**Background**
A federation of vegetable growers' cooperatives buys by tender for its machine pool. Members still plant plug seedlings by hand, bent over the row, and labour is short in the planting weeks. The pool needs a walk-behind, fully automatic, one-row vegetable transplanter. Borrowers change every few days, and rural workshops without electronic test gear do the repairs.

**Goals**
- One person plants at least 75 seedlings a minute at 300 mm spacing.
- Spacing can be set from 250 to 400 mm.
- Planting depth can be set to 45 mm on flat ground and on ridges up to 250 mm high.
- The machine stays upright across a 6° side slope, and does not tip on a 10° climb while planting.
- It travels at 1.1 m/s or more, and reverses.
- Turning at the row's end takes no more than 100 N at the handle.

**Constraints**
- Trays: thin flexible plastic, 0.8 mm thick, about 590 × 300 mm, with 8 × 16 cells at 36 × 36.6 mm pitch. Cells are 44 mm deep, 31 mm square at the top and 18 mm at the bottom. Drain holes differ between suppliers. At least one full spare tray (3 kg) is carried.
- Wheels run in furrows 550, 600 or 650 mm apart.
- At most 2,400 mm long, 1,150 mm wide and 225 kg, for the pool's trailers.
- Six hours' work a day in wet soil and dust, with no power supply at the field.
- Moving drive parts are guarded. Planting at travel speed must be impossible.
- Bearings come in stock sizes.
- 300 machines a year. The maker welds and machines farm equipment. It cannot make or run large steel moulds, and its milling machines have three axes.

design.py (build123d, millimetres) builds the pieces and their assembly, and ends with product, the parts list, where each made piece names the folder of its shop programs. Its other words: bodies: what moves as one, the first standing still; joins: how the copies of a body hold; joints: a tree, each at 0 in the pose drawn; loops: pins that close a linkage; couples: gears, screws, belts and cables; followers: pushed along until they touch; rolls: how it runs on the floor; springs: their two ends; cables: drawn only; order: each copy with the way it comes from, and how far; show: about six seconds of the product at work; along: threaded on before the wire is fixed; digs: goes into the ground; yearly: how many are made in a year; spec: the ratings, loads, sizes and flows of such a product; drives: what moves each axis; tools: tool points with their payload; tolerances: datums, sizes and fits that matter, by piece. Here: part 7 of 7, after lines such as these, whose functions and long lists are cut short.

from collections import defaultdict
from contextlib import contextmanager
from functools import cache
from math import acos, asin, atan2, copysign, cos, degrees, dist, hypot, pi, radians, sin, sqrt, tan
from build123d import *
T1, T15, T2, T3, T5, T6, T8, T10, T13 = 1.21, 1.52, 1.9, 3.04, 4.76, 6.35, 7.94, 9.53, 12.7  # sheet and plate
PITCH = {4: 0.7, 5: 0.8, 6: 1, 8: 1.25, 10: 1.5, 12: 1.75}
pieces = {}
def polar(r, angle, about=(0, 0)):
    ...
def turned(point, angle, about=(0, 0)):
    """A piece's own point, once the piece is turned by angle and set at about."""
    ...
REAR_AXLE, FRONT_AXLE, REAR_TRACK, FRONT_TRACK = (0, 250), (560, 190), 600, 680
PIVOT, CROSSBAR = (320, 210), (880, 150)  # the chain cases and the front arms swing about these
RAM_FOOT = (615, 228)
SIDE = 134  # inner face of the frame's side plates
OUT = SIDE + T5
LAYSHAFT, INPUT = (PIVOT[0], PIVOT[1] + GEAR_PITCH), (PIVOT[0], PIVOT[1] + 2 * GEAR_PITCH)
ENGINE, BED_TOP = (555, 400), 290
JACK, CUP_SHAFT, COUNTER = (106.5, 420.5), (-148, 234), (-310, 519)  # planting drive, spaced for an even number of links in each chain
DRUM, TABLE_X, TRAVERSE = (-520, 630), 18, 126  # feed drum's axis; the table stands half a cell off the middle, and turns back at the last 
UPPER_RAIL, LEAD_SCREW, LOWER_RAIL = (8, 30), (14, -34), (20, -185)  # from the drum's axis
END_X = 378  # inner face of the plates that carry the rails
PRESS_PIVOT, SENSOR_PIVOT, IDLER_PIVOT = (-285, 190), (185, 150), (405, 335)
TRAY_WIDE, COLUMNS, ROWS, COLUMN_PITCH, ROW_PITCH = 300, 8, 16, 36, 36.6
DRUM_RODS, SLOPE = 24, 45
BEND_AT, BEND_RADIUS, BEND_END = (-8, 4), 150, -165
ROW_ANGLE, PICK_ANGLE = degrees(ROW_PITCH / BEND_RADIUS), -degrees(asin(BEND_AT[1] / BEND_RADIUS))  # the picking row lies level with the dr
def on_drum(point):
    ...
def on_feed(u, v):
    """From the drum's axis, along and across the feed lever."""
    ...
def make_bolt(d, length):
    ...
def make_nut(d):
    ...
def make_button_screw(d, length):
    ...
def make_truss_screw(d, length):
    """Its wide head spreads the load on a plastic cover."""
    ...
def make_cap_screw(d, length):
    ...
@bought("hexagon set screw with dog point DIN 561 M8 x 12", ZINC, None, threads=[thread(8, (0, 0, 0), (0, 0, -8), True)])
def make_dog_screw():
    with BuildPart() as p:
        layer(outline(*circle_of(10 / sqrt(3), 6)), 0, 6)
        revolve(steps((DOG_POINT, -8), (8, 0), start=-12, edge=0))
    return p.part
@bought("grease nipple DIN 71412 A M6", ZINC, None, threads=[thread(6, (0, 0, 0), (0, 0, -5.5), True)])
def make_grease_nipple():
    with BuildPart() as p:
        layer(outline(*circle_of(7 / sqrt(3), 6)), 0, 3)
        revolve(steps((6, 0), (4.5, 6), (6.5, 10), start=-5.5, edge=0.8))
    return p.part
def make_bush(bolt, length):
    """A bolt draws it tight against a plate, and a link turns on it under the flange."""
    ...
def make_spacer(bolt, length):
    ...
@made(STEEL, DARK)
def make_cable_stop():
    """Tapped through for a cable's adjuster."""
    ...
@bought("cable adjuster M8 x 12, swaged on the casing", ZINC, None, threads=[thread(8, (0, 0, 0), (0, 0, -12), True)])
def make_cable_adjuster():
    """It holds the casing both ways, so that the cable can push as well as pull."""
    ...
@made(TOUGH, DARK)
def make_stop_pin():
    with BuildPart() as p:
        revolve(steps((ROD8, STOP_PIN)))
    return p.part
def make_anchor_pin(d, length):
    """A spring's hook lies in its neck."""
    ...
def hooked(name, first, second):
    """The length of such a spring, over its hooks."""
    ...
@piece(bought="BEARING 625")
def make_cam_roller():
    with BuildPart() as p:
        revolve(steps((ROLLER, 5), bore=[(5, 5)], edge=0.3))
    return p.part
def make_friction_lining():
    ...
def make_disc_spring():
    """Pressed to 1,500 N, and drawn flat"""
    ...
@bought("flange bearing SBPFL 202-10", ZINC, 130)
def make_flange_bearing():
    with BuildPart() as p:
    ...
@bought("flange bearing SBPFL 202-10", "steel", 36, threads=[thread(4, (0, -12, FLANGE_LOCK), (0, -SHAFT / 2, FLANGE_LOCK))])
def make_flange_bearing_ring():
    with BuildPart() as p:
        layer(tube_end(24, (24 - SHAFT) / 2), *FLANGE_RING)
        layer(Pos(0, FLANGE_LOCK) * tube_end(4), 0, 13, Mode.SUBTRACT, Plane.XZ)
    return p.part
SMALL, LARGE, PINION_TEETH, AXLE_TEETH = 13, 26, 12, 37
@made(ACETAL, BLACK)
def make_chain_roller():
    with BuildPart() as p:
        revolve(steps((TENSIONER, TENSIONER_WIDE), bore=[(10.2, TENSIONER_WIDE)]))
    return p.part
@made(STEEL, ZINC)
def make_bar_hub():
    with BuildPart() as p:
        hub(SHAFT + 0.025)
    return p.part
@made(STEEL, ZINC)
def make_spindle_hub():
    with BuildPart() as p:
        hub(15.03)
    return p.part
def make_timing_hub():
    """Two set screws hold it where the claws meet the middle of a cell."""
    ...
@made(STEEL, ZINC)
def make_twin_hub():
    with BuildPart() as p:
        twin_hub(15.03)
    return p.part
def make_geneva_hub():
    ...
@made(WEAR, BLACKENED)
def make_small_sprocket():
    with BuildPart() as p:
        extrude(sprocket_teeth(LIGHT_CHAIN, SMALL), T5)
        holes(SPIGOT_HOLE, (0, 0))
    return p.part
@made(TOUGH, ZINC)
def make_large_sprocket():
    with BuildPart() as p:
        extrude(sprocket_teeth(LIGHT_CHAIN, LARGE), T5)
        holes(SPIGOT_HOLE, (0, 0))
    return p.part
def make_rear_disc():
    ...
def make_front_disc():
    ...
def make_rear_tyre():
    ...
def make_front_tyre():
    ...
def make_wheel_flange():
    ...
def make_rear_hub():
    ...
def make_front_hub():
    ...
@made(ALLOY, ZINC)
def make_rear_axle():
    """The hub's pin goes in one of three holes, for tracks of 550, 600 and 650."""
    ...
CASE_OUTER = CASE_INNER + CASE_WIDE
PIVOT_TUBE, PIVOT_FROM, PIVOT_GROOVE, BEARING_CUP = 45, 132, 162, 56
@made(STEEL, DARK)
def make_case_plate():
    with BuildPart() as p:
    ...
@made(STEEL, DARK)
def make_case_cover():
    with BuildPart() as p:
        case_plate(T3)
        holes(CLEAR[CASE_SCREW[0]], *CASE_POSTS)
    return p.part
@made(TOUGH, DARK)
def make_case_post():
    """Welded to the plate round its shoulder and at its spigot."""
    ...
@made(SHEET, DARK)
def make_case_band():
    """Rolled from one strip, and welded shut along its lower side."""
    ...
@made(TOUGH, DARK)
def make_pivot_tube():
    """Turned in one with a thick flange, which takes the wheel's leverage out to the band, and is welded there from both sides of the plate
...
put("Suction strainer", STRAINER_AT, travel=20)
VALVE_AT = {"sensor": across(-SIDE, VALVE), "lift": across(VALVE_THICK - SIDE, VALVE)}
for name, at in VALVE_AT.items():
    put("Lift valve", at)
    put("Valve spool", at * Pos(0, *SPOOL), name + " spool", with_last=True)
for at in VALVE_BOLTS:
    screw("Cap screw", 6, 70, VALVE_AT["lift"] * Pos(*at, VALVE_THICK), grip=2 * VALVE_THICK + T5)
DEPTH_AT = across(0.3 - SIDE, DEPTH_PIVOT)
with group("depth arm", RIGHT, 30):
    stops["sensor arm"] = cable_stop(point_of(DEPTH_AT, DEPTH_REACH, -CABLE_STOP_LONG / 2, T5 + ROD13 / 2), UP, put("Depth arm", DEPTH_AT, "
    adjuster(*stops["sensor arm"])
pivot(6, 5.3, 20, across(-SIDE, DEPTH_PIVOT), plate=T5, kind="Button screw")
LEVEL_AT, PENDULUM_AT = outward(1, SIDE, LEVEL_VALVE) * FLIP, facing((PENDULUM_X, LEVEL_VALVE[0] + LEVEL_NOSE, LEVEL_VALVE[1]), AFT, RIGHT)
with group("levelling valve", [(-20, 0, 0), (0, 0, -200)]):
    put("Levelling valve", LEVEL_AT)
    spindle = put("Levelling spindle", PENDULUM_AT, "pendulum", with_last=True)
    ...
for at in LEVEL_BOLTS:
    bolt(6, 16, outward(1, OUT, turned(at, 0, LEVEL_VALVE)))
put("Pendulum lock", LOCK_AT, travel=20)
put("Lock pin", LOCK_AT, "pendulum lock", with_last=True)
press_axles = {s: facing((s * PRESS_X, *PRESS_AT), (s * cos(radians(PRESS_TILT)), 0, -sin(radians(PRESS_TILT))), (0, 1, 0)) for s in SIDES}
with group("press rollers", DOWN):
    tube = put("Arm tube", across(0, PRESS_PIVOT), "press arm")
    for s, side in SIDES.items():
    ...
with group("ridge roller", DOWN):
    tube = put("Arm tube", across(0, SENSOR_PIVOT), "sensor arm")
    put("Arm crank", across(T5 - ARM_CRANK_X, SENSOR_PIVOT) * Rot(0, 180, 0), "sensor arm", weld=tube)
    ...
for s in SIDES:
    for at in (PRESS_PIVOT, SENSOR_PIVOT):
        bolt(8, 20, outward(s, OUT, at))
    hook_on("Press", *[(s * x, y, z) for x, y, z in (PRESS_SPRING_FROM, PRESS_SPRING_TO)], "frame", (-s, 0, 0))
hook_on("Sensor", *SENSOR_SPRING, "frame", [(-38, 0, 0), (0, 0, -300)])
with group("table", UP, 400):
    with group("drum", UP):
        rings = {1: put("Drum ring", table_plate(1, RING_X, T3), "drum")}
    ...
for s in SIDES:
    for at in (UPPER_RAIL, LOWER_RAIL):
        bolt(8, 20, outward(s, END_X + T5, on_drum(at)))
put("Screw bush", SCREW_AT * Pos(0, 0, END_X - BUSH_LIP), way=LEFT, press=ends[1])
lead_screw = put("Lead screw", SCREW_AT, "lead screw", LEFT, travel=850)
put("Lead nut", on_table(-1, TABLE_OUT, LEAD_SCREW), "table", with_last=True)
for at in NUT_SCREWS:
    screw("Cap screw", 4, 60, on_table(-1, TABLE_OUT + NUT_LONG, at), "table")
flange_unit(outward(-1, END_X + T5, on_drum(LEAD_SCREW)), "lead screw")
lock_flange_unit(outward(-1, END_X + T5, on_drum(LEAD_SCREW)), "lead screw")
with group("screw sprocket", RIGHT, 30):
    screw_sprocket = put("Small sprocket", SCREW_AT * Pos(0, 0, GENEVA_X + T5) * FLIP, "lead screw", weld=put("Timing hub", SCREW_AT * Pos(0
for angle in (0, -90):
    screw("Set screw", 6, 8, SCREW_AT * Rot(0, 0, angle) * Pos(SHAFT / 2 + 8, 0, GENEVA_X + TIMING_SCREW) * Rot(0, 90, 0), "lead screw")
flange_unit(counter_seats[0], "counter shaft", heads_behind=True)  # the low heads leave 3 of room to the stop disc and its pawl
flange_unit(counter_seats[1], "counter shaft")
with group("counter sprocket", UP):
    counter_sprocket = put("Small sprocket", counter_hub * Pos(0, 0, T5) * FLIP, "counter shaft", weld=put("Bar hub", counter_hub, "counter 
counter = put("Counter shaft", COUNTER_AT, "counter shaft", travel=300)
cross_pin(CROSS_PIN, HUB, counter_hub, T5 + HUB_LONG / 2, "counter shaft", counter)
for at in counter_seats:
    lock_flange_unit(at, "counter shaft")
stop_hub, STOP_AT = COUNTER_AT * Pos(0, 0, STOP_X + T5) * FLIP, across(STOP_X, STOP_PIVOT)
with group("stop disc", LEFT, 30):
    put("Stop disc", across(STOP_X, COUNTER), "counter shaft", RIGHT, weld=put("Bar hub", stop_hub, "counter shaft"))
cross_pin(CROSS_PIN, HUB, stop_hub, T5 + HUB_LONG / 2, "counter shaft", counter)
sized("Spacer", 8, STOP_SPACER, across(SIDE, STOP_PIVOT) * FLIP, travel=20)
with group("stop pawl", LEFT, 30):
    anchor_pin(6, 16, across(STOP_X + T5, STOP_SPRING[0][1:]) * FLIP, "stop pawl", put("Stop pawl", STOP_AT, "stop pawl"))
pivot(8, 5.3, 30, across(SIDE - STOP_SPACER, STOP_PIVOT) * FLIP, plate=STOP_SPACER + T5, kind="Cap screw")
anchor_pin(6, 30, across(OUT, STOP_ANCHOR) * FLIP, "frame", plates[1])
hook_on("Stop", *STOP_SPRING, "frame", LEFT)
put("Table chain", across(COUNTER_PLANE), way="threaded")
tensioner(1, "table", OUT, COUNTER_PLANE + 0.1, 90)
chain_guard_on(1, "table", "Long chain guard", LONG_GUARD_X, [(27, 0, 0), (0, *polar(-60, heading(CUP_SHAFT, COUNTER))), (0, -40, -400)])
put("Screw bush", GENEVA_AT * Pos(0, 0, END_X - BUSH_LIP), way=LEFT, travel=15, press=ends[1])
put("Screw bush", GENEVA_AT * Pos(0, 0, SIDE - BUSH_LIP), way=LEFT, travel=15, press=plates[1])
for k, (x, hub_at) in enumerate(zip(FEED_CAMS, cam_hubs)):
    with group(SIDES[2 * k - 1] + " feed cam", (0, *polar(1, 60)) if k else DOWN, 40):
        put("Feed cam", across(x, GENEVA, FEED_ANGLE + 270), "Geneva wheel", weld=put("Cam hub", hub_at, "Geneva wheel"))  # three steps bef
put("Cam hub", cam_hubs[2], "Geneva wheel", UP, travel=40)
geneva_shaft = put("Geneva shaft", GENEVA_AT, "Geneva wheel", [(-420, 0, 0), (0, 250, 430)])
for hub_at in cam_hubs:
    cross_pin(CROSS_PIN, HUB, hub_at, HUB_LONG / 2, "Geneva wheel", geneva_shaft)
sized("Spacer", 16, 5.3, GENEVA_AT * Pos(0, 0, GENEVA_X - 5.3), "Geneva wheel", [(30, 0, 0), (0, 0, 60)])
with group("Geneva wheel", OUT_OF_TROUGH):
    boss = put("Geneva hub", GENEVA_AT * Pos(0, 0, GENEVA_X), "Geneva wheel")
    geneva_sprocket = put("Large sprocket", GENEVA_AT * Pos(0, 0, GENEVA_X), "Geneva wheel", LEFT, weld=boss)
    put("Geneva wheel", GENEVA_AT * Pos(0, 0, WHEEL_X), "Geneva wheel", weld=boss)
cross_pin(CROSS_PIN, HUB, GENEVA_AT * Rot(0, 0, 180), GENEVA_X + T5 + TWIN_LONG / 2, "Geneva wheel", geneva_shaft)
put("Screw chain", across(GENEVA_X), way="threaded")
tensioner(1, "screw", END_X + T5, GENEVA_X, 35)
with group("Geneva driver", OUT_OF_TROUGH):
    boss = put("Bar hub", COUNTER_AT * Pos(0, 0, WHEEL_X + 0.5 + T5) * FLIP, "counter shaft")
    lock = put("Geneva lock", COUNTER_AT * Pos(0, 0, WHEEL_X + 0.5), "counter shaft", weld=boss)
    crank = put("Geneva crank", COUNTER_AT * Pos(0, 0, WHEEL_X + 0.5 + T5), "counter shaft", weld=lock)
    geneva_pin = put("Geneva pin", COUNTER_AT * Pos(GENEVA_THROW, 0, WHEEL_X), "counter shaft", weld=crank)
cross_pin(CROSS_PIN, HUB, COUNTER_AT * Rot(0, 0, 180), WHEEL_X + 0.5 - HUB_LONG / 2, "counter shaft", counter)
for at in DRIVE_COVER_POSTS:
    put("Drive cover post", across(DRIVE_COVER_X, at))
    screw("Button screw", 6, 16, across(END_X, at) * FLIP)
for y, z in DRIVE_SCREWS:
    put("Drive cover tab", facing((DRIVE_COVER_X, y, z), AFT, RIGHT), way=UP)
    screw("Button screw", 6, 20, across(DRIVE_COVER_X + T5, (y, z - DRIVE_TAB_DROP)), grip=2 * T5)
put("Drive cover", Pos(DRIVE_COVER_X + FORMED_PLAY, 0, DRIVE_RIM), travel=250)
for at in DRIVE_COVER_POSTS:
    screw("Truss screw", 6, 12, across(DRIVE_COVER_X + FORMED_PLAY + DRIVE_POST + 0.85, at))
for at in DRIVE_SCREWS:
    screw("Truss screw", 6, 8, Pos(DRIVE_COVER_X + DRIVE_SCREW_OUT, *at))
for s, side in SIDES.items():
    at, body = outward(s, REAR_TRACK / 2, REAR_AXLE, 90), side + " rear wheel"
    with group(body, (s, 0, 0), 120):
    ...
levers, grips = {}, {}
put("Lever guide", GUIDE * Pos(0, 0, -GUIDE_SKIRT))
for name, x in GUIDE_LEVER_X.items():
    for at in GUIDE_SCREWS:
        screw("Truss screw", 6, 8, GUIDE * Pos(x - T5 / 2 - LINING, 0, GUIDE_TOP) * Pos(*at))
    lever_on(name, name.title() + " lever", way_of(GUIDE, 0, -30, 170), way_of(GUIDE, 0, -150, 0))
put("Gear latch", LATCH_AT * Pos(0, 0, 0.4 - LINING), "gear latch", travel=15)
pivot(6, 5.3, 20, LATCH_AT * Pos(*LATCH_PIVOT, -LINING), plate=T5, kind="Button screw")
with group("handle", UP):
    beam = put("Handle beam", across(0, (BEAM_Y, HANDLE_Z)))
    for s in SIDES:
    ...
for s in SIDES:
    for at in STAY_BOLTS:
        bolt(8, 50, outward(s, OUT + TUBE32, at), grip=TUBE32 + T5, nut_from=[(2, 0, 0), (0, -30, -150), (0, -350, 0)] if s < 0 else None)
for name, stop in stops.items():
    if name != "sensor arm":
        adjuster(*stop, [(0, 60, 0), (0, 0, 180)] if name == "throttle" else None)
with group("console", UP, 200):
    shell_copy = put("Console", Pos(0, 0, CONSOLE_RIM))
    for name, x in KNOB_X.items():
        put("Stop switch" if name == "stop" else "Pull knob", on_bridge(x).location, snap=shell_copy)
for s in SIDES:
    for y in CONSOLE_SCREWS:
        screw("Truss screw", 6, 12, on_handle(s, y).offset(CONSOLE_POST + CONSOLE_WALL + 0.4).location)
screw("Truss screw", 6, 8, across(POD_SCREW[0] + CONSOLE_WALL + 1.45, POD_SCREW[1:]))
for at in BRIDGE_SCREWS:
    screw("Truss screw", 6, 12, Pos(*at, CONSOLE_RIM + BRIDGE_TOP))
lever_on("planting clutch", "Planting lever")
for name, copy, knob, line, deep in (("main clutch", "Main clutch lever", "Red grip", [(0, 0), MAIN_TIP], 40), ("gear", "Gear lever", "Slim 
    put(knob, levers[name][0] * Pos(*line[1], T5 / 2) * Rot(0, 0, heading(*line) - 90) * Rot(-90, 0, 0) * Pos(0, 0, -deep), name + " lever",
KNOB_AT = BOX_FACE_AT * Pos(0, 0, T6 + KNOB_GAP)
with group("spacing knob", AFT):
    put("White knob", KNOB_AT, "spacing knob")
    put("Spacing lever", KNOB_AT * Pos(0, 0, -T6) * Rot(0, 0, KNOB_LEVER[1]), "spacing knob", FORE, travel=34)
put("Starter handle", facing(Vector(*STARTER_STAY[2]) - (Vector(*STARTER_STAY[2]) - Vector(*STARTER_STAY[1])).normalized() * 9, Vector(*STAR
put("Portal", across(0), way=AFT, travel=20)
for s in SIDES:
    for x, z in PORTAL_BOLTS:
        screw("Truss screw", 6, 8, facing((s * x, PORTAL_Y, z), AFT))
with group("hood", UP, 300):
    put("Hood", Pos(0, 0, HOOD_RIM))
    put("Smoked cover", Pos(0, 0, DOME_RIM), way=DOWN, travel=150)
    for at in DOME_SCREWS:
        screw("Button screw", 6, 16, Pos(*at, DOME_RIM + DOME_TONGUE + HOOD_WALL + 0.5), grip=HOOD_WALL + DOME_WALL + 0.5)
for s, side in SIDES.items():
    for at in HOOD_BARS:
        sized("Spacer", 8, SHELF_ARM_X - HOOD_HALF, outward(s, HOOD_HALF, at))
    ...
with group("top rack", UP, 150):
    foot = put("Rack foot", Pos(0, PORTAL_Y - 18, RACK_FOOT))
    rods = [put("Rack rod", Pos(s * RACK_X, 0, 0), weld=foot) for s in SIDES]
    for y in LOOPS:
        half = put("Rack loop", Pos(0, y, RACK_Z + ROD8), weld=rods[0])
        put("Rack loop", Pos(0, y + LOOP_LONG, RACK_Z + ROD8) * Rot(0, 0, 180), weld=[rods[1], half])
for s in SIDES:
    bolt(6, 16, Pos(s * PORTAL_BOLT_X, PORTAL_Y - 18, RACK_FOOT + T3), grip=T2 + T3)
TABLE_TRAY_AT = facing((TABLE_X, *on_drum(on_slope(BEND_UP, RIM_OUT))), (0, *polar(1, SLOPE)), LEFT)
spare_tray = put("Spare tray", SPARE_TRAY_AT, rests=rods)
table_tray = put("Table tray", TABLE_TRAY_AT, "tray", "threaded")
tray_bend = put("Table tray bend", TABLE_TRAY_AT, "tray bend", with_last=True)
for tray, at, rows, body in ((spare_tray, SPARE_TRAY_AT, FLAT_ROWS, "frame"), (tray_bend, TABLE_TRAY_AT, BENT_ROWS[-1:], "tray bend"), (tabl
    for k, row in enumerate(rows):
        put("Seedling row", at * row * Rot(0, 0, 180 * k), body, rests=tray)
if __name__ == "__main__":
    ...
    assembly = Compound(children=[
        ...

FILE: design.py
        *[at * make_link_sleeve() for at in places["Link sleeve"]],  # Link sleeve
        *[at * make_roll_cylinder() for at in places["Roll cylinder"]],  # Roll cylinder
        *[at * make_roll_rod() for at in places["Roll rod"]],  # Roll rod
        *[at * make_bush(12, 20.6) for at in places["Bush M12 20.6"]],  # Bush M12 20.6
        *[at * make_bolt(12, 35) for at in places["Bolt M12x35"]],  # Bolt M12x35
        *[at * make_crossbar_sleeve() for at in places["Crossbar sleeve"]],  # Crossbar sleeve
        *[at * make_sleeve_lever() for at in places["Sleeve lever"]],  # Sleeve lever
        *[at * make_arm_plug() for at in places["Arm plug"]],  # Arm plug
        *[at * make_nut(12) for at in places["Nut M12"]],  # Nut M12
        *[at * make_bolt(12, 55) for at in places["Bolt M12x55"]],  # Bolt M12x55
        *[at * make_bolt(12, 75) for at in places["Bolt M12x75"]],  # Bolt M12x75
        *[at * make_lift_cylinder() for at in places["Lift cylinder"]],  # Lift cylinder
        *[at * make_lift_rod() for at in places["Lift rod"]],  # Lift rod
        *[at * make_ram_pin() for at in places["Ram pin"]],  # Ram pin
        *[at * make_engine() for at in places["Engine"]],  # Engine
        *[at * make_engine_shaft() for at in places["Engine shaft"]],  # Engine shaft
        *[at * make_engine_pulley() for at in places["Engine pulley"]],  # Engine pulley
        *[at * make_main_belt() for at in places["Main belt"]],  # Main belt
        *[at * make_spacer(8, 7) for at in places["Spacer M8 7"]],  # Spacer M8 7
        *[at * make_brake_block() for at in places["Brake block"]],  # Brake block
        *[at * make_bolt(8, 50) for at in places["Bolt M8x50"]],  # Bolt M8x50
        *[at * make_spacer(10, 13) for at in places["Spacer M10 13"]],  # Spacer M10 13
        *[at * make_idler_roller() for at in places["Idler roller"]],  # Idler roller
        *[at * make_idler_core() for at in places["Idler core"]],  # Idler core
        *[at * make_bolt(10, 50) for at in places["Bolt M10x50"]],  # Bolt M10x50
        *[at * make_nut(10) for at in places["Nut M10"]],  # Nut M10
        *[at * make_pump_plate() for at in places["Pump plate"]],  # Pump plate
        *[at * make_pump() for at in places["Pump"]],  # Pump
        *[at * make_pump_shaft() for at in places["Pump shaft"]],  # Pump shaft
        *[at * make_button_screw(6, 20) for at in places["Button screw M6x20"]],  # Button screw M6x20
        *[at * make_suction_strainer() for at in places["Suction strainer"]],  # Suction strainer
        *[at * make_lift_valve() for at in places["Lift valve"]],  # Lift valve
        *[at * make_valve_spool() for at in places["Valve spool"]],  # Valve spool
        *[at * make_cap_screw(6, 70) for at in places["Cap screw M6x70"]],  # Cap screw M6x70
        *[at * make_depth_arm() for at in places["Depth arm"]],  # Depth arm
        *[at * make_levelling_valve() for at in places["Levelling valve"]],  # Levelling valve
        *[at * make_levelling_spindle() for at in places["Levelling spindle"]],  # Levelling spindle
        *[at * make_pendulum_arm() for at in places["Pendulum arm"]],  # Pendulum arm
        *[at * make_pendulum_hub() for at in places["Pendulum hub"]],  # Pendulum hub
        *[at * make_pendulum_weight() for at in places["Pendulum weight"]],  # Pendulum weight
        *[at * make_pendulum_lock() for at in places["Pendulum lock"]],  # Pendulum lock
        *[at * make_lock_pin() for at in places["Lock pin"]],  # Lock pin
        *[at * make_arm_tube() for at in places["Arm tube"]],  # Arm tube
        *[at * make_press_crank() for at in places["Press crank"]],  # Press crank
        *[at * make_right_press_arm() for at in places["Right press arm"]],  # Right press arm
        *[at * make_thrust_washer() for at in places["Thrust washer"]],  # Thrust washer
        *[at * make_press_hub() for at in places["Press hub"]],  # Press hub
        *[at * make_press_roller() for at in places["Press roller"]],  # Press roller
        *[at * make_screw_bush() for at in places["Screw bush"]],  # Screw bush
        *[at * make_left_press_arm() for at in places["Left press arm"]],  # Left press arm
        *[at * make_pivot_rod() for at in places["Pivot rod"]],  # Pivot rod
        *[at * make_arm_crank() for at in places["Arm crank"]],  # Arm crank
        *[at * make_sensor_lever() for at in places["Sensor lever"]],  # Sensor lever
        *[at * make_sensor_arm() for at in places["Sensor arm"]],  # Sensor arm
        *[at * make_ridge_roller() for at in places["Ridge roller"]],  # Ridge roller
        *[at * make_bolt(8, 20) for at in places["Bolt M8x20"]],  # Bolt M8x20
        *[at * make_press_spring() for at in places["Press spring"]],  # Press spring
        *[at * make_sensor_spring() for at in places["Sensor spring"]],  # Sensor spring
        *[at * make_drum_ring() for at in places["Drum ring"]],  # Drum ring
        *[at * make_drum_rod() for at in places["Drum rod"]],  # Drum rod
        *[at * make_ratchet() for at in places["Ratchet"]],  # Ratchet
        *[at * make_star_wheel() for at in places["Star wheel"]],  # Star wheel
        *[at * make_tray_guide() for at in places["Tray guide"]],  # Tray guide

        *[at * make_tray_ledge() for at in places["Tray ledge"]],  # Tray ledge
        *[at * make_tie_rod() for at in places["Tie rod"]],  # Tie rod
        *[at * make_right_side_guide() for at in places["Right side guide"]],  # Right side guide
        *[at * make_left_side_guide() for at in places["Left side guide"]],  # Left side guide
        *[at * make_right_table_side() for at in places["Right table side"]],  # Right table side
        *[at * make_pawl_stop() for at in places["Pawl stop"]],  # Pawl stop
        *[at * make_drum_journal() for at in places["Drum journal"]],  # Drum journal
        *[at * make_rail_bush() for at in places["Rail bush"]],  # Rail bush
        *[at * make_feed_lever() for at in places["Feed lever"]],  # Feed lever
        *[at * make_feed_pawl_stud() for at in places["Feed pawl stud"]],  # Feed pawl stud
        *[at * make_feed_cover_post() for at in places["Feed cover post"]],  # Feed cover post
        *[at * make_pawl_spring() for at in places["Pawl spring"]],  # Pawl spring
        *[at * make_pawl() for at in places["Pawl"]],  # Pawl
        *[at * make_button_screw(6, 16) for at in places["Button screw M6x16"]],  # Button screw M6x16
        *[at * make_left_table_side() for at in places["Left table side"]],  # Left table side
        *[at * make_jumper_stud() for at in places["Jumper stud"]],  # Jumper stud
        *[at * make_jumper_spring() for at in places["Jumper spring"]],  # Jumper spring
        *[at * make_jumper() for at in places["Jumper"]],  # Jumper
        *[at * make_table_floor() for at in places["Table floor"]],  # Table floor
        *[at * make_back_plate() for at in places["Back plate"]],  # Back plate
        *[at * make_cheek() for at in places["Cheek"]],  # Cheek
        *[at * make_right_tray_guard() for at in places["Right tray guard"]],  # Right tray guard
        *[at * make_left_tray_guard() for at in places["Left tray guard"]],  # Left tray guard
        *[at * make_table_hoop() for at in places["Table hoop"]],  # Table hoop
        *[at * make_hoop_grip() for at in places["Hoop grip"]],  # Hoop grip
        *[at * make_hoop_sleeve() for at in places["Hoop sleeve"]],  # Hoop sleeve
        *[at * make_hoop_plug() for at in places["Hoop plug"]],  # Hoop plug
        *[at * make_tray_flap() for at in places["Tray flap"]],  # Tray flap
        *[at * make_feed_cover() for at in places["Feed cover"]],  # Feed cover
        *[at * make_upper_rail() for at in places["Upper rail"]],  # Upper rail
        *[at * make_lower_rail() for at in places["Lower rail"]],  # Lower rail
        *[at * make_lead_screw() for at in places["Lead screw"]],  # Lead screw
        *[at * make_lead_nut() for at in places["Lead nut"]],  # Lead nut
        *[at * make_cap_screw(4, 60) for at in places["Cap screw M4x60"]],  # Cap screw M4x60
        *[at * make_timing_hub() for at in places["Timing hub"]],  # Timing hub
        *[at * make_counter_shaft() for at in places["Counter shaft"]],  # Counter shaft
        *[at * make_stop_disc() for at in places["Stop disc"]],  # Stop disc
        *[at * make_stop_pawl() for at in places["Stop pawl"]],  # Stop pawl
        *[at * make_anchor_pin(6, 30) for at in places["Anchor pin 6x30"]],  # Anchor pin 6x30
        *[at * make_stop_spring() for at in places["Stop spring"]],  # Stop spring
        *[at * make_table_chain() for at in places["Table chain"]],  # Table chain
        *[at * make_bolt(6, 90) for at in places["Bolt M6x90"]],  # Bolt M6x90
        *[at * make_long_chain_guard() for at in places["Long chain guard"]],  # Long chain guard
        *[at * make_cam_hub() for at in places["Cam hub"]],  # Cam hub
        *[at * make_feed_cam() for at in places["Feed cam"]],  # Feed cam
        *[at * make_geneva_shaft() for at in places["Geneva shaft"]],  # Geneva shaft
        *[at * make_geneva_hub() for at in places["Geneva hub"]],  # Geneva hub
        *[at * make_geneva_wheel() for at in places["Geneva wheel"]],  # Geneva wheel
        *[at * make_screw_chain() for at in places["Screw chain"]],  # Screw chain
        *[at * make_spacer(6, 4.4) for at in places["Spacer M6 4.4"]],  # Spacer M6 4.4
        *[at * make_button_screw(6, 35) for at in places["Button screw M6x35"]],  # Button screw M6x35
        *[at * make_geneva_lock() for at in places["Geneva lock"]],  # Geneva lock
        *[at * make_geneva_crank() for at in places["Geneva crank"]],  # Geneva crank
        *[at * make_geneva_pin() for at in places["Geneva pin"]],  # Geneva pin
        *[at * make_drive_cover_post() for at in places["Drive cover post"]],  # Drive cover post
        *[at * make_drive_cover_tab() for at in places["Drive cover tab"]],  # Drive cover tab
        *[at * make_drive_cover() for at in places["Drive cover"]],  # Drive cover
        *[at * make_truss_screw(6, 8) for at in places["Truss screw M6x8"]],  # Truss screw M6x8
        *[at * make_rear_hub() for at in places["Rear hub"]],  # Rear hub
        *[at * make_wheel_flange() for at in places["Wheel flange"]],  # Wheel flange
        *[at * make_rear_disc() for at in places["Rear disc"]],  # Rear disc
        *[at * make_rear_tyre() for at in places["Rear tyre"]],  # Rear tyre
        *[at * make_front_hub() for at in places["Front hub"]],  # Front hub
        *[at * make_front_disc() for at in places["Front disc"]],  # Front disc
        *[at * make_front_tyre() for at in places["Front tyre"]],  # Front tyre
        *[at * make_axle_washer() for at in places["Axle washer"]],  # Axle washer
        *[at * make_lever_guide() for at in places["Lever guide"]],  # Lever guide
        *[at * make_friction_lining() for at in places["Friction lining"]],  # Friction lining
        *[at * make_depth_lever() for at in places["Depth lever"]],  # Depth lever
        *[at * make_bolt(10, 30) for at in places["Bolt M10x30"]],  # Bolt M10x30
        *[at * make_disc_spring() for at in places["Disc spring"]],  # Disc spring
        *[at * make_gear_lever() for at in places["Gear lever"]],  # Gear lever
        *[at * make_gear_latch() for at in places["Gear latch"]],  # Gear latch
        *[at * make_handle_beam() for at in places["Handle beam"]],  # Handle beam
        *[at * make_handle_lug() for at in places["Handle lug"]],  # Handle lug
        *[at * make_handle_loop() for at in places["Handle loop"]],  # Handle loop
        *[at * make_console_tab() for at in places["Console tab"]],  # Console tab
        *[at * make_bridge_post() for at in places["Bridge post"]],  # Bridge post
        *[at * make_lever_bracket() for at in places["Lever bracket"]],  # Lever bracket
        *[at * make_grip_bracket() for at in places["Grip bracket"]],  # Grip bracket
        *[at * make_console_post() for at in places["Console post"]],  # Console post
        *[at * make_main_clutch_lever() for at in places["Main clutch lever"]],  # Main clutch lever
        *[at * make_lift_lever() for at in places["Lift lever"]],  # Lift lever
        *[at * make_lever_stalk() for at in places["Lever stalk"]],  # Lever stalk
        *[at * make_throttle_lever() for at in places["Throttle lever"]],  # Throttle lever
        *[at * make_grip_lever() for at in places["Grip lever"]],  # Grip lever
        *[at * make_console() for at in places["Console"]],  # Console
        *[at * make_pull_knob() for at in places["Pull knob"]],  # Pull knob
        *[at * make_stop_switch() for at in places["Stop switch"]],  # Stop switch
        *[at * make_planting_lever() for at in places["Planting lever"]],  # Planting lever
        *[at * make_planting_stalk() for at in places["Planting stalk"]],  # Planting stalk
        *[at * make_red_grip() for at in places["Red grip"]],  # Red grip
        *[at * make_ball_knob() for at in places["Ball knob"]],  # Ball knob
        *[at * make_slim_grip() for at in places["Slim grip"]],  # Slim grip
        *[at * make_white_knob() for at in places["White knob"]],  # White knob
        *[at * make_spacing_lever() for at in places["Spacing lever"]],  # Spacing lever
        *[at * make_starter_handle() for at in places["Starter handle"]],  # Starter handle
        *[at * make_portal() for at in places["Portal"]],  # Portal
        *[at * make_hood() for at in places["Hood"]],  # Hood
        *[at * make_smoked_cover() for at in places["Smoked cover"]],  # Smoked cover
        *[at * make_hood_pad() for at in places["Hood pad"]],  # Hood pad
        *[at * make_right_shelf_rail() for at in places["Right shelf rail"]],  # Right shelf rail
        *[at * make_shelf_arm() for at in places["Shelf arm"]],  # Shelf arm
        *[at * make_spacer(6, 9.5) for at in places["Spacer M6 9.5"]],  # Spacer M6 9.5
        *[at * make_shelf() for at in places["Shelf"]],  # Shelf
        *[at * make_truss_screw(6, 20) for at in places["Truss screw M6x20"]],  # Truss screw M6x20
        *[at * make_left_shelf_rail() for at in places["Left shelf rail"]],  # Left shelf rail
        *[at * make_side_wire() for at in places["Side wire"]],  # Side wire
        *[at * make_rack_foot() for at in places["Rack foot"]],  # Rack foot
        *[at * make_rack_rod() for at in places["Rack rod"]],  # Rack rod
        *[at * make_rack_loop() for at in places["Rack loop"]],  # Rack loop
        *[at * make_spare_tray() for at in places["Spare tray"]],  # Spare tray
        *[at * make_table_tray() for at in places["Table tray"]],  # Table tray
        *[at * make_table_tray_bend() for at in places["Table tray bend"]],  # Table tray bend
        *[at * make_seedling_row() for at in places["Seedling row"]],  # Seedling row
    ])


# ================================================================ how it moves
def hinge(name, on, at, x=0, moves=None, **more):
    """About an axis across the machine."""
    return {"name": name, "type": "hinge", "on": on, "moves": moves or name, "at": [x, *at], "axis": RIGHT, **more}


def joint(kind, name, on, at, axis, moves=None, **more):
    return {"name": name, "type": kind, "on": on, "moves": moves or name, "at": point_of(at), "axis": axis, **more}


def loop(first, second, x, at, **more):
    return {"between": [first, second], "at": [x, *at], "axis": RIGHT, **more}


def couple(follows, drive, between, **more):
    return {"follows": follows, "drive": drive, "between": between, **more}


def pulled(follows, drive, ratio):
    return {"follows": follows, "drive": drive, "ratio": ratio, "cable": True}


def on(body, name):
    """The copy of a piece that a body carries."""
    return next(copy for copy in bodies[body] if copy.rsplit("-", 1)[0] == name)


def spring(copy, at, length, first, second):
    return {"copy": copy, "from": [first, point_of(at)], "to": [second, point_of(at, 0, 0, length)]}


FORK_TURN = {name: 2 * lean for name, lean in FORK_LEAN.items()}
DEPTH_RATIO, PLANTING_OFF = -CABLE_EYE[1] / DEPTH_ARM, {"planting clutch lever": SWINGS["planting clutch"][0]}
CRANK_SWING, KNOB_TURN = -23.7, -360 * KNOB_GAP / PITCH[8]  # from 200 between plants to 450
joints = [
    hinge("planting", "frame", CUP_SHAFT, SUN_TO - 20, "first case"),
    hinge("first idler", "first case", first_idler, FIRST_X + 20),
    hinge("second case", "first case", ELBOW, FIRST_X),
    hinge("second idler", "second case", second_idler, SECOND_X + 20),
    hinge("carrier", "second case", CUP, SECOND_X + 7),
    hinge("rear jaw", "carrier", jaw_pins["rear"], range=[-19, 0]),
    hinge("front jaw", "carrier", jaw_pins["front"], range=[0, 19]),
    hinge("jack shaft", "frame", JACK, OUT),
    hinge("sprung pulley", "jack shaft", JACK, VARIATOR_X, after=PLANTING_OFF),
    joint("screw", "spacing knob", "frame", BOX_FACE_AT, AFT, pitch=PITCH[8], range=[KNOB_TURN, 0]),  # its thread locks itself under the cable's pull
    joint("hinge", "spacing crank", "frame", SPACING_AT, UP, range=[CRANK_SWING, 0]),

    joint("slide", "sliding sheave", "layshaft", spacing_at, LEFT, range=SHEAVE_TRAVEL),
    joint("slide", "sprung sheave", "sprung pulley", sprung_at, LEFT, range=SHEAVE_TRAVEL),
    hinge("layshaft", "frame", LAYSHAFT, BOX_SEAT),
    hinge("input shaft", "frame", INPUT, BOX_SEAT),
    hinge("output shaft", "frame", PIVOT, BOX_SEAT),
    hinge("reverse idler", "frame", reverse_at, REVERSE_X),
    hinge("engine shaft", "frame", ENGINE, -60),
    hinge("idler arm", "frame", IDLER_PIVOT, -OUT, range=[-IDLER_SWING, 0]),
    hinge("idler roller", "idler arm", IDLER, BELT_X),
    hinge("brake arm", "frame", BRAKE_PIVOT, -OUT, range=[-BRAKE_SWING, 0]),
    joint("slide", "shift rod", "frame", shift_at, RIGHT, range=[-SHIFT, SHIFT]),
    joint("slide", "cluster", "input shaft", shaft_at[2], RIGHT, range=[-SHIFT, SHIFT]),
    *[joint("slide", side + " detent", "frame", detents[s] * Pos(0, 0, BALL_AT), way_of(detents[s]), range=[0, DETENT_DROP + 0.1]) for s, side in SIDES.items()],
    joint("hinge", "gear latch", "frame", LATCH_AT * Pos(*LATCH_PIVOT), RIGHT, range=[-LATCH_SWING, 0]),
    hinge("stop pawl", "frame", STOP_PIVOT, STOP_X, range=[-STOP_SWING, 0]),
    hinge("depth arm", "frame", DEPTH_PIVOT, -SIDE, range=[swing * DEPTH_RATIO for swing in SWINGS["depth"]]),
    joint("hinge", "pendulum", "frame", PENDULUM_AT * Pos(0, 0, LEVEL_NOSE), FORE, range=[-PENDULUM_SWING, PENDULUM_SWING], holds_by="load"),  # its stops are inside the valve
    joint("slide", "pendulum lock", "frame", LOCK_AT * Pos(0, 0, T10), AFT, range=[0, LOCK_TRAVEL], holds_by=["Pendulum lock-1", "Lock pin-1"]),
    *[joint("slide", name + " spool", "frame", VALVE_AT[name] * Pos(-45, *SPOOL), FORE, range=[-travel, travel]) for name, travel in SPOOL_TRAVEL.items()],
    joint("slide", "planting dog", "jack shaft", PLANT_DOG_AT, LEFT, range=[0, DOG_TRAVEL["planting"]]),
    joint("hinge", "planting fork", "frame", forks["planting"], UP, range=[0, FORK_TURN["planting"]]),
    hinge("picker crank", "frame", CRANK, -SIDE),
    hinge("rocker", "frame", ROCKER_PIVOT, -100, range=[0, 2 * ROCK]),
    hinge("wrist", "rocker", WRIST, -55, range=[-HANG - 2 * ROCK - 2, 1]),
    hinge("pinch lever", "frame", PINCH_PIVOT, -OUT, range=[-18, 0]),
    joint("slide", "ejector", "wrist", WRIST_AT, way_of(WRIST_AT, 1, 0, 0), range=[-PINCH, 0]),
    hinge("counter shaft", "frame", COUNTER, OUT),
    hinge("Geneva wheel", "frame", GENEVA, GENEVA_X + 10),
    hinge("lead screw", "frame", on_drum(LEAD_SCREW), END_X),
    joint("slide", "table", "frame", across(TABLE_X, on_drum(UPPER_RAIL)), RIGHT, range=[-TRAVERSE - TABLE_X, TRAVERSE - TABLE_X], after={"feed lever": FEED_TURN}),
    hinge("drum", "table", DRUM, TABLE_X + RING_X),
    hinge("tray bend", "table", on_drum(BEND_AT), TABLE_X, range=[-ROW_ANGLE, 0]),  # one row's feed; the next finds the tray as this one did
    joint("slide", "tray", "table", TABLE_TRAY_AT * Pos(0, GUIDE_IN / 2), way_of(TABLE_TRAY_AT, 0, -1, 0), range=[0, ROW_PITCH]),
    hinge("feed lever", "table", on_drum(on_feed(*FEED_PIVOT)), TABLE_X + TABLE_OUT, range=[0, FEED_TURN]),
    hinge("pawl", "feed lever", on_drum(on_feed(*PAWL_PIN)), TABLE_X + RATCHET_X, range=[-24, 12]),
    hinge("jumper", "table", on_drum(on_feed(*PAWL_PIN)), TABLE_X - RATCHET_X, range=[-2, 14]),
    hinge("press arm", "frame", PRESS_PIVOT, range=PRESS_SWING, holds_by="load"),  # both arms follow the soil, above and below the level of the wheels
    hinge("sensor arm", "frame", SENSOR_PIVOT, range=SENSOR_SWING, holds_by="load"),
    hinge("ridge roller", "sensor arm", SENSOR_AT),
    hinge("lift cylinder", "frame", RAM_FOOT),
    joint("slide", "lift", "lift cylinder", RAM_AT * Pos(150, 0), way_of(RAM_AT, -1, 0, 0), "lift rod", range=[-RAM_DROP, RAM_LIFT]),
    hinge("crossbar", "frame", CROSSBAR, OUT),
    hinge("left arm", "crossbar", CROSSBAR, -280),
    hinge("roll cylinder", "crossbar", FRONT_PIN, ROLL_AT.position.X),
    joint("slide", "level", "roll cylinder", ROLL_AT * Pos(150, 0), way_of(ROLL_AT, 1, 0, 0), "roll rod", range=[-ROLL_STROKE, ROLL_STROKE], after={"lift": RAM_LIFT / 2}),
]
loops = [
    loop("lift rod", "crossbar", 0, RAM_PIN),
    loop("roll rod", "left case", ROLL_AT.position.X, CASE_PIN),
    loop("right link", "crossbar", LINK_X, FRONT_PIN),
    loop("left link", "left arm", -LINK_X, FRONT_PIN),
    loop("rocker", "picker crank", ROCKER_X + T6 / 2, polar(THROW, -ROCK, CRANK), type="slot", along=way_of(ROCKER_AT, 1, 0, 0)),
]
couples = [
    couple("first idler", "planting", ["Small idler-1", "First sun-1"], ratio=BIG_GEAR / SMALL_GEAR),
    couple("second case", "first idler", ["Elbow shaft-1", "Small idler-1"], ratio=-1),
    couple("second idler", "second case", ["Big idler-1", "Second sun-1"], ratio=SMALL_GEAR / BIG_GEAR),
    couple("carrier", "second idler", ["Carrier gear-1", "Big idler-1"], ratio=-1),
    couple("front jaw", "rear jaw", ["Front jaw arm-1", link_pin], ratio=-0.93),
    couple("jack shaft", "planting", [jack_sprockets[1], cup_sprocket], belt="Cup chain-1", ratio=LARGE / SMALL),
    couple("picker crank", "jack shaft", [picker_sprocket, jack_sprockets[-1]], belt="Picker chain-1", ratio=SMALL / LARGE),
    couple("counter shaft", "planting", [counter_sprocket, table_sprocket], belt="Table chain-1"),
    couple("lead screw", "Geneva wheel", [screw_sprocket, geneva_sprocket], belt="Screw chain-1", ratio=LARGE / SMALL),
    couple("table", "lead screw", ["Lead nut-1", lead_screw], ratio=-SCREW_LEAD / 360, unit=True),  # one pass; the groove holds the table for one step at each end and turns it back
    couple("drum", "feed lever", ["Ratchet-1", "Pawl-1"], ratio=-360 / DRUM_RODS / FEED_TURN),  # the working stroke; on the return the pawl slips and the jumper holds the drum
    couple("tray bend", "drum", [tray_bend, drum_rods[0]], ratio=ROW_ANGLE * DRUM_RODS / 360),
    couple("layshaft", "jack shaft", ["Spacing pulley-1", "Sprung pulley-1"], belt="Spacing belt-1"),  # at 200 between plants; the belt stays as drawn when the knob opens the pulley
    pulled("spacing crank", "spacing knob", CRANK_SWING / KNOB_TURN),
    couple("input shaft", "layshaft", ["Cluster gear-1", on("layshaft", "Large gear")], ratio=-LOW[1] / LOW[0]),  # low gear; high gear and reverse have no couple of their own
    couple("output shaft", "layshaft", [on("output shaft", "Large gear"), layshaft], ratio=-FINAL[0] / FINAL[1]),
    couple("reverse idler", "layshaft", ["Reverse idler-1", "Reverse gear-1"], ratio=-REVERSE / IDLER_TEETH),
    couple("engine shaft", "input shaft", ["Engine pulley-1", "Input pulley-1"], belt="Main belt-1"),  # the belt stays as drawn when the idler lets it go slack
    pulled("ejector", "pinch lever", PINCH / 18),
    pulled("idler arm", "main clutch lever", -IDLER_SWING / SWINGS["main clutch"][1]),
    pulled("brake arm", "main clutch lever", -BRAKE_SWING / SWINGS["main clutch"][1]),
    pulled("stop pawl", "planting clutch lever", -STOP_SWING / SWINGS["planting clutch"][0]),  # with the cup at the top, as drawn; elsewhere the pawl waits on the disc's rim
    pulled("planting fork", "stop pawl", -FORK_TURN["planting"] / STOP_SWING),
    pulled("gear latch", "planting clutch lever", -LATCH_SWING / SWINGS["planting clutch"][0]),
    pulled("lift spool", "lift lever", SPOOL_TRAVEL["lift"] / SWINGS["lift"][1]),
    pulled("depth arm", "depth lever", DEPTH_RATIO),
    pulled("sensor spool", "sensor arm", -radians(ARM_EAR)),  # 9.5 each way; the depth arm's shift of the casing adds 4.7 at most
    pulled("shift rod", "gear lever", SHIFT / SWINGS["gear"][0]),
    couple("cluster", "shift rod", ["Cluster gear-1", "Shift collar-1"], ratio=1),
]
followers = [
    {"joint": "rear jaw", "between": [jaw_roller, "Jaw cam-1"], "toward": 1},
    {"joint": "wrist", "between": [wrist_roller, "Slot plate-1"], "pushed": True},
    {"joint": "pinch lever", "between": [pinch_roller, "Pinch cam-1"], "toward": 1},
    {"joint": "Geneva wheel", "between": ["Geneva wheel-1", geneva_pin], "pushed": True},
    {"joint": "sliding sheave", "between": ["Sliding sheave-1", "Spacing crank-1"], "toward": -1},
    {"joint": "sprung sheave", "between": ["Sprung sheave-1", "Spacing belt-1"], "toward": -1},
    {"joint": "tray", "between": [table_tray, tray_bend], "toward": 1},  # the rows on the slope come down behind those in the bend
    {"joint": "pawl", "between": ["Pawl-1", "Ratchet-1"], "toward": -1},
    {"joint": "jumper", "between": ["Jumper-1", "Star wheel-1"], "toward": -1},
    {"joint": "planting dog", "between": [on("planting dog", "Dog sleeve"), on("planting fork", "Clutch fork")], "pushed": True},
]

springs = [
    spring("Jaw spring-1", places["Jaw spring"][0], hooked("Jaw", *JAW_HOOKS), "rear jaw", "front jaw"),
    spring("Ejector spring-1", places["Ejector spring"][0], FORK_ROOT - 8, "wrist", "ejector"),
    spring("Clutch spring-1", places["Clutch spring"][0], HALF_SHAFT_SEAT - DOG_X - DOG_LONG, "planting dog", "jack shaft"),
    spring("Pawl spring-1", places["Pawl spring"][0], hooked("Pawl", PAWL_HOOK, SPRING_PIN), "pawl", "table"),
    *[spring(name + " spring-1", places[name + " spring"][0], hooked(name, *pins), body, "frame") for name, pins, body in (("Idler", IDLER_SPRING, "idler arm"), ("Brake", BRAKE_SPRING, "brake arm"), ("Stop", STOP_SPRING, "stop pawl"), ("Sensor", SENSOR_SPRING, "sensor arm"))],
    spring("Jumper spring-1", places["Jumper spring"][0], hooked("Jumper", JUMPER_HOOK, SPRING_PIN), "jumper", "table"),
]
for k, (s, side) in enumerate(SIDES.items()):
    case, shaft_body, arm_body = side + " case", side + " half shaft", "crossbar" if s > 0 else "left arm"
    joints += [
        hinge(case, "frame", PIVOT, s * PIVOT_GROOVE),
        hinge(side + " link", case, CASE_PIN, s * LINK_X),
        hinge(shaft_body, "output shaft", PIVOT, s * PIVOT_GROOVE, after={side + " grip": SWINGS["grip"][0]}),
        hinge(side + " rear wheel", case, REAR_AXLE, s * CASE_OUTER),
        hinge(side + " front wheel", arm_body, FRONT_AXLE, s * FRONT_TRACK / 2),
        joint("slide", side + " dog", shaft_body, across(s * (DOG_X + DOG_GROOVE), PIVOT), (s, 0, 0), range=[0, DOG_TRAVEL[side]]),
        joint("hinge", side + " fork", "frame", forks[side], (0, 0, -s), range=[0, FORK_TURN[side]]),
        joint("hinge", side + " grip", "frame", grips[s], RIGHT, range=SWINGS["grip"], holds_by="hand"),
        joint("hinge", side + " press roller", "press arm", press_axles[s], way_of(press_axles[s])),
        joint("hinge", side + " claw", "wrist", claws[s], way_of(WRIST_AT, 0, s, 0), range=[0, 3]),
    ]
    couples += [
        couple(side + " claw", "ejector", [on(side + " claw", "Claw"), "Ejector fork-1"], ratio=(CLAW_ANGLE - CLAW_SHUT) / PINCH),
        couple(side + " rear wheel", "output shaft", [on(side + " rear wheel", "Axle sprocket"), on(shaft_body, "Drive sprocket")], belt=on(case, "Wheel chain"), ratio=PINION_TEETH / AXLE_TEETH),  # through the dogs and the half shaft
        pulled(side + " fork", side + " grip", FORK_TURN[side] / SWINGS["grip"][0]),
    ]
    followers += [
        {"joint": side + " dog", "between": [on(side + " dog", "Dog sleeve"), on(side + " fork", "Clutch fork")], "pushed": True},
        {"joint": side + " detent", "between": [on(side + " detent", "Detent ball"), "Shift collar-1"], "toward": -1},
    ]
    springs += [
        spring(f"Clutch spring-{k + 2}", places["Clutch spring"][k + 1], HALF_SHAFT_SEAT - DOG_X - DOG_LONG, side + " dog", shaft_body),
        spring(f"Press spring-{k + 1}", places["Press spring"][k], hooked("Press", PRESS_SPRING_FROM, PRESS_SPRING_TO), "press arm", "frame"),
    ]
for name, (at, lining) in reversed(levers.items()):
    joints.append(joint("hinge", name + " lever", "frame", at, RIGHT, range=SWINGS[name], holds_by=[lining, bodies[name + " lever"][0]], **({"after": PLANTING_OFF} if name == "gear" else {})))

# ================================================================ cables and hoses
# Supply: there is no battery and no board. The engine's flywheel magneto feeds the spark plug; the stop switch earths its coil through two leads, under 1 A.
# Oil: the pump draws from the gearbox through a strainer and gives 1.4 l/min at 100 bar to the lift valve's hand section, its sensor section and the levelling valve in turn, and back to the gearbox.
# The lift cylinder's one hose goes to the hand section alone, whose return port is piped to the sensor section's work port. So the lift lever has three places:
# 'raise' sends the pump's oil to the cylinder; 'hold', in the middle, shuts the cylinder off whatever the ridge roller does, and the pump runs free;
# 'plant' joins the cylinder to the sensor section, which lets oil in, holds it, or lets it out to the gearbox as the roller rises and drops.
# The relief valve's oil goes back through a hose of its own, and crosses the gearbox before the pump draws it again. The restrictors set the speed at which the body sinks.
# The control cables push and pull. Their clevises and ties are not drawn, and throttle, choke and fuel cock move inside the bought engine
def cable(d, *points, finish="black rubber"):
    """Through points (body, place) or (body, place, direction); a bare place lies on the frame."""
    points = [p if isinstance(p[0], str) else ("frame", p) for p in points]
    at = [Vector(*p[1]) for p in points]
    unit = lambda a, b: (at[b] - at[a]).normalized() if 0 <= a and b < len(at) else Vector()
    ways = [Vector(*p[2]) if len(p) > 2 else unit(k - 1, k) + unit(k, k + 1) for k, p in enumerate(points)]
    return {"d": d, "finish": finish, "through": [[p[0], [round(v, 1) for v in a], [round(v, 3) for v in w.normalized()]] for p, a, w in zip(points, at, ways)]}


def casing(name, entering):
    """Through a cable stop and its adjuster."""
    body, point, way = stops[name]
    ends = [(body, point, way), (body, point + way * 34, way)]
    return [(body, at, -way) for body, at, way in ends[::-1]] if entering else ends


def from_lever(name, body=None):
    return [(body or name.removesuffix(" second") + " lever", cable_eyes[name], stops[name][2]), *casing(name, False)]


def down_the_stay(s, k):
    """The k-th cable of that side hangs behind the handle stay, and runs on along the side plate."""
    x, off = s * (OUT + 7 + 7 * (k % 2)), 7 * (k // 2)
    return [(x + s * 26, *turned((250, 32 + off), STAY_ANGLE, STAY[1])), (x + s * 8, *turned((60, 30 + off), STAY_ANGLE, STAY[1])), ("frame", (x, -500, 340 - off), FORE), ("frame", (x, -330, 340 - off), FORE), ("frame", (x, 40, 340 - off), FORE)]


def spare_turn():
    """The spare length of a cable hangs in one turn beside the right stay."""
    return [("frame", (212 - 4 * k, *polar(42, 180 + 90 * k, (-712, 452))), (-0.06, *polar(1, 270 + 90 * k))) for k in range(5)]


def through_the_window(s, z):
    return [(s * (OUT + 13), 100, z + 6), ("frame", (s * SIDE, 145, z), (-s, 0.4, 0))]


def to_fork(name):
    return [*casing(name + " fork", True), (name + " fork", point_of(forks[name], -FORK_TAIL, 0, T5 / 2 + 2.6), -stops[name + " fork"][2])]


def to_engine(k, *end):
    """Outside the brake's arm, and across the machine behind the tank, away from the muffler."""
    x, z = -OUT - 29 - 7 * (k % 2), 410 + 7 * (k // 2)
    return [("frame", (x, 250, z), FORE), ("frame", (x, 385, z), FORE), (x, 445, z + 80), (-110, 456 + 6 * (k % 2), z + 130), (130, 456 + 6 * (k % 2), z + 130), (170, 510, z + 125), (165, 670, z + 108), (135, 735, z + 100), *end]


def to_spool(name):
    return [(body, point_of(VALVE_AT[name], along - BONNET, *SPOOL), FORE) for body, along in (("frame", -35), ("frame", 0), (name + " spool", 10 + SPOOL_TRAVEL["sensor"]))]


def from_knob(name, off=0):
    at = on_bridge(KNOB_X[name] + off).location
    return [("frame", point_of(at, 0, 0, -28), way_of(at, 0, 0, -1)), (KNOB_X[name] + off - 30, -935, 790), (-140, -941 + off + KNOB_X[name] / 6, 755), (-198, -886 + off + KNOB_X[name] / 6, 700)]


def valve_port(name, k, top, way):
    """The front (1) or rear (-1) port on a section or under it; way is 1 for a hose that leaves it."""
    return "frame", point_of(VALVE_AT[name], VALVE_PORT * k, 40 if top else -33, VALVE_THICK / 2), (0, 0, way if top else -way)


def into(body, at, *local, way):
    return body, point_of(at, *local), way_of(at, *way)


def level_port(k, top, way):
    """The k-th from the side plate, on the levelling valve or behind it; way is 1 for a hose that leaves it."""
    x = PENDULUM_X + 24 * (1 - k)
    return ("frame", (x, LEVEL_VALVE[0], LEVEL_VALVE[1] + 28), (0, 0, way)) if top else ("frame", (x, LEVEL_VALVE[0] - 33, LEVEL_VALVE[1]), (0, -way, 0))


def stop_eye(k, way):
    return "stop pawl", point_of(STOP_AT, *polar(STOP_EYES[k], STOP_TAIL), T5 + 2.6), way


def box_port(s, k, way):
    """The front (1) or rear (-1) end of the union on that side of the gearbox."""
    return "frame", (s * (BOX_FACE + 5.5), PIVOT[0] + OIL_PORT[0] + 22 * k, PIVOT[1] + OIL_PORT[1]), (0, way * k, 0)


cables = [
    cable(5, *from_lever("right grip", "right grip"), (280, -900, 770), (282, -850, 700), (252, -798, 622), *down_the_stay(1, 4), *through_the_window(1, 296), (50, 180, 275), (36, 222, 245), *to_fork("right")),
    cable(5, *from_lever("left grip", "left grip"), (-262, -900, 770), (-215, -820, 650), *down_the_stay(-1, 6), *through_the_window(-1, 296), (-50, 180, 275), (-36, 222, 245), *to_fork("left")),
    cable(5, *from_lever("planting clutch"), (215, -845, 755), (226, -780, 660), (220, -732, 600), *down_the_stay(1, 0)[:2], (140, -540, 335), (124, -460, 338), (124, -405, 385), *casing("stop pawl", True), stop_eye(1, FORE)),
    cable(5, stop_eye(0, FORE), *casing("stop pawl out", False), (130, -150, 478), (160, -100, 490), (205, -40, 462), (205, 2, 434), *to_fork("planting")),
    cable(5, *from_lever("planting clutch second"), (182, -812, 803), (192, -768, 775), (202, -768, 737), *casing("gear latch", True), into("frame", LATCH_AT, 10, LATCH_EYE[1], T5 + 2.8, way=(-1, 0, 0)),
          into("gear latch", LATCH_AT, *LATCH_EYE, T5 + 2.6, way=(-1, 0, 0))),
    cable(5, *from_lever("lift"), (240, -835, 745), (244, -785, 640), (228, -735, 590), *spare_turn(), *down_the_stay(1, 2)[1:], *through_the_window(1, 320), (60, 140, 330), (-20, 80, 355), (-90, 60, 440), *to_spool("lift")),
    cable(5, *from_lever("gear"), (208, -728, 614), *down_the_stay(1, 1), (170, 180, 345), (200, 265, 380), *casing("shift rod", True), ("shift rod", point_of(shift_at, 0, 0, SHIFT_END), LEFT)),
    cable(5, ("spacing knob", point_of(KNOB_AT, 0, 0, -KNOB_STUD), FORE), *casing("spacing knob", False), (385, -545, 370), (250, -490, 325), *down_the_stay(1, 7)[3:], (150, 110, 290), ("frame", (SIDE, 160, 284), (-0.6, 1, 0)),
          (125, 195, 295), *casing("spacing crank", True), ("spacing crank", point_of(SPACING_AT, *SPACING_EYE, T5 / 2 + 2.6), FORE)),

    cable(5, *from_lever("depth"), (120, -720, 560), *down_the_stay(1, 3)[1:], *through_the_window(1, 308), (60, 145, 318), (-20, 110, 345), (-95, 70, 345), *casing("depth arm", True), into("depth arm", DEPTH_AT, -DEPTH_ARM, 0, T5 + 2.6, way=(0, -1, 0))),
    cable(5, ("sensor arm", (T5 + 2.6 - ARM_CRANK_X, *polar(ARM_EAR, 180, SENSOR_PIVOT)), UP), *casing("sensor arm", False), (-116, 110, 360), (-118, 55, 440), *to_spool("sensor")),
    cable(5, *from_lever("main clutch"), (-225, -815, 720), *down_the_stay(-1, 4), *casing("idler arm", True), ("idler arm", point_of(IDLER_AT, *polar(IDLER_TAIL, 90 + IDLER_SWING / 2), -2.6), FORE)),
    cable(5, *from_lever("main clutch second"), (-228, -805, 735), *down_the_stay(-1, 7), (-150, 170, 350), *casing("brake arm", True), ("brake arm", point_of(BRAKE_AT, *BRAKE_TAIL, -2.6), (0, *polar(1, 45)))),
    cable(5, *from_lever("throttle"), (-102, -845, 778), (-112, -770, 690), (-120, -740, 590), (-140, -742, 545), *down_the_stay(-1, 0)[1:], *to_engine(0, (83, 765, 441))),
    cable(4, *from_knob("choke"), *down_the_stay(-1, 1), *to_engine(1, (91, 765, 441))),
    cable(4, *from_knob("fuel"), *down_the_stay(-1, 5), *to_engine(4, (104, 773, 438))),
    *[cable(2.5, *from_knob("stop", off), *down_the_stay(-1, k), *to_engine(k, (120, 734 + off, 461 - off)), finish=finish) for k, off, finish in ((2, -3, "black plastic"), (3, 3, "green plastic"))],
    cable(5, ("pinch lever", point_of(PINCH_AT, 0, PINCH_TAIL, -2.6), FORE), *casing("pinch lever", False), (-147, 15, 492), (-146, 45, 545), (-110, 20, 650), (-30, -50, 725),
          *[into("wrist", WRIST_AT, BLOCK[0] - back, 0, WIRE_OFF, way=(1, 0, 0)) for back in (14, 0)], into("ejector", WRIST_AT, FORK_ROOT + 8, 0, WIRE_OFF, way=(1, 0, 0))),
    cable(4, (225, ENGINE[0] - 50, ENGINE[1] + 55), (GUARD_X - 20, -310, 655), finish="#d8d0c0 plastic"),
    cable(10, box_port(-1, 1, 1), (-80, 436, 315), (-80, 445, 420), (-100, 476, 515), (-140, 515, 558), into("frame", STRAINER_AT, 0, 0, STRAINER, way=DOWN)),
    cable(10, into("frame", PUMP_AT, PUMP_PORTS[1], -PUMP_TOP, 34, way=(0, -1, 0)), (-170, 570, 535), (-135, 520, 590), (-118, 400, 612), (-80, 260, 600), valve_port("lift", -1, True, -1)),
    cable(9, into("frame", PUMP_AT, *RELIEF_PORT, way=(-1, 0, 0)), ("frame", (-177, 485, 428), UP), (-160, 478, 560), (-55, 435, 602), (30, 300, 560), (71, 235, 430), ("frame", (71, 235, 295), DOWN), ("frame", (71, 282, 248), FORE), box_port(1, -1, -1)),
    cable(9, valve_port("lift", 1, True, 1), (-106, 235, 543), valve_port("sensor", -1, True, -1)),
    cable(10, valve_port("sensor", 1, True, 1), (-85, 300, 572), (40, 390, 520), (70, 430, 400), (100, 450, 290), ("frame", (PENDULUM_X + 24, 510, LEVEL_VALVE[1]), FORE), level_port(0, False, -1)),
    cable(10, level_port(1, False, 1), ("frame", (PENDULUM_X, 480, LEVEL_VALVE[1]), AFT), box_port(1, 1, -1)),
    cable(9, valve_port("sensor", -1, False, 1), (-112, 222, 350), (-84, 250, 268), box_port(-1, -1, -1)),
    cable(9, valve_port("lift", -1, False, 1), (-96, 190, 335), (-106, 228, 270), *[("frame", (-107, y, 257), FORE) for y in (290, 670)], (-92, 735, 190), (-42, 772, 142),
          into("lift cylinder", RAM_AT, *LIFT_PORT, way=(0, 1, 0))),
    cable(9, level_port(0, True, 1), (90, 745, 328), (-20, 815, 345), (-130, 870, 340), into("roll cylinder", ROLL_AT, *ROLL_PORT, way=(0, 1, 0))),
    cable(9, level_port(1, True, 1), (55, 715, 332), (-40, 725, 345), (-135, 755, 345), into("roll cylinder", ROLL_AT, ROLL_BARREL[1] - RAM_PORT, -28, 0, way=(0, 1, 0))),
]

product = {
    "name": "Automatic vegetable transplanter",
    "yearly": 300,
    "pieces": pieces,
    "bodies": bodies,
    "joins": joins,
    "joints": joints,
    "loops": loops,
    "couples": couples,
    "followers": followers,
    "springs": springs,
    "cables": cables,
    "tolerances": {"together": [["Right gearbox half", "Left gearbox half"]]},  # the dowel holes are reamed through both halves, which stay a pair
    "drives": [
        {"joint": "planting", "by": ["Engine-1", "Engine shaft-1"], "rated": 25, "peak": 40, "speed": 532},  # the spacing belt slips above this, and so guards the cup and the picker
        {"joint": "lift", "by": ["Lift cylinder-1", "Lift rod-1"], "rated": 10000, "peak": 10000, "speed": 20, "brake": True},
        {"joint": "level", "by": ["Roll cylinder-1", "Roll rod-1"], "rated": 6000, "peak": 6000, "speed": 30, "brake": True},
    ],
    "tools": [{"on": "Jaw-1", "at": [0, CUP[0], CUP[1] + JAW_TOP - JAW_LONG], "payload_kg": 0.05}],
    "rolls": {"along": FORE, "wheels": [[f"{side} {end} wheel", on(f"{side} {end} wheel", end.title() + " tyre")] for side in SIDES.values() for end in ("rear", "front")], "driven_by": "right rear wheel"},
    "digs": ["Jaw-1", "Jaw-2"],
    "order": order[0],
    "show": [
        {"move": {"planting": 1080, "lift": 0, "level": 0}, "seconds": 6, "steady": True},  # three plants
        {"move": {"feed lever": FEED_TURN}, "seconds": 0.4},  # at the row's last cell, the tray is fed on
        {"move": {"lift": 70, "level": 0}, "seconds": 0.8},
        {"move": {"lift": 70, "level": 8}, "seconds": 0.4},
    ],
    # It tips backward on a slope of 15 degrees with the body down, of 9 over a ridge of 200, and of 4 fully raised; then 80 N on the handle lift the front wheels for turning.
    "spec": {"size": [1000, 2130, 1130], "grams": 185000},
}
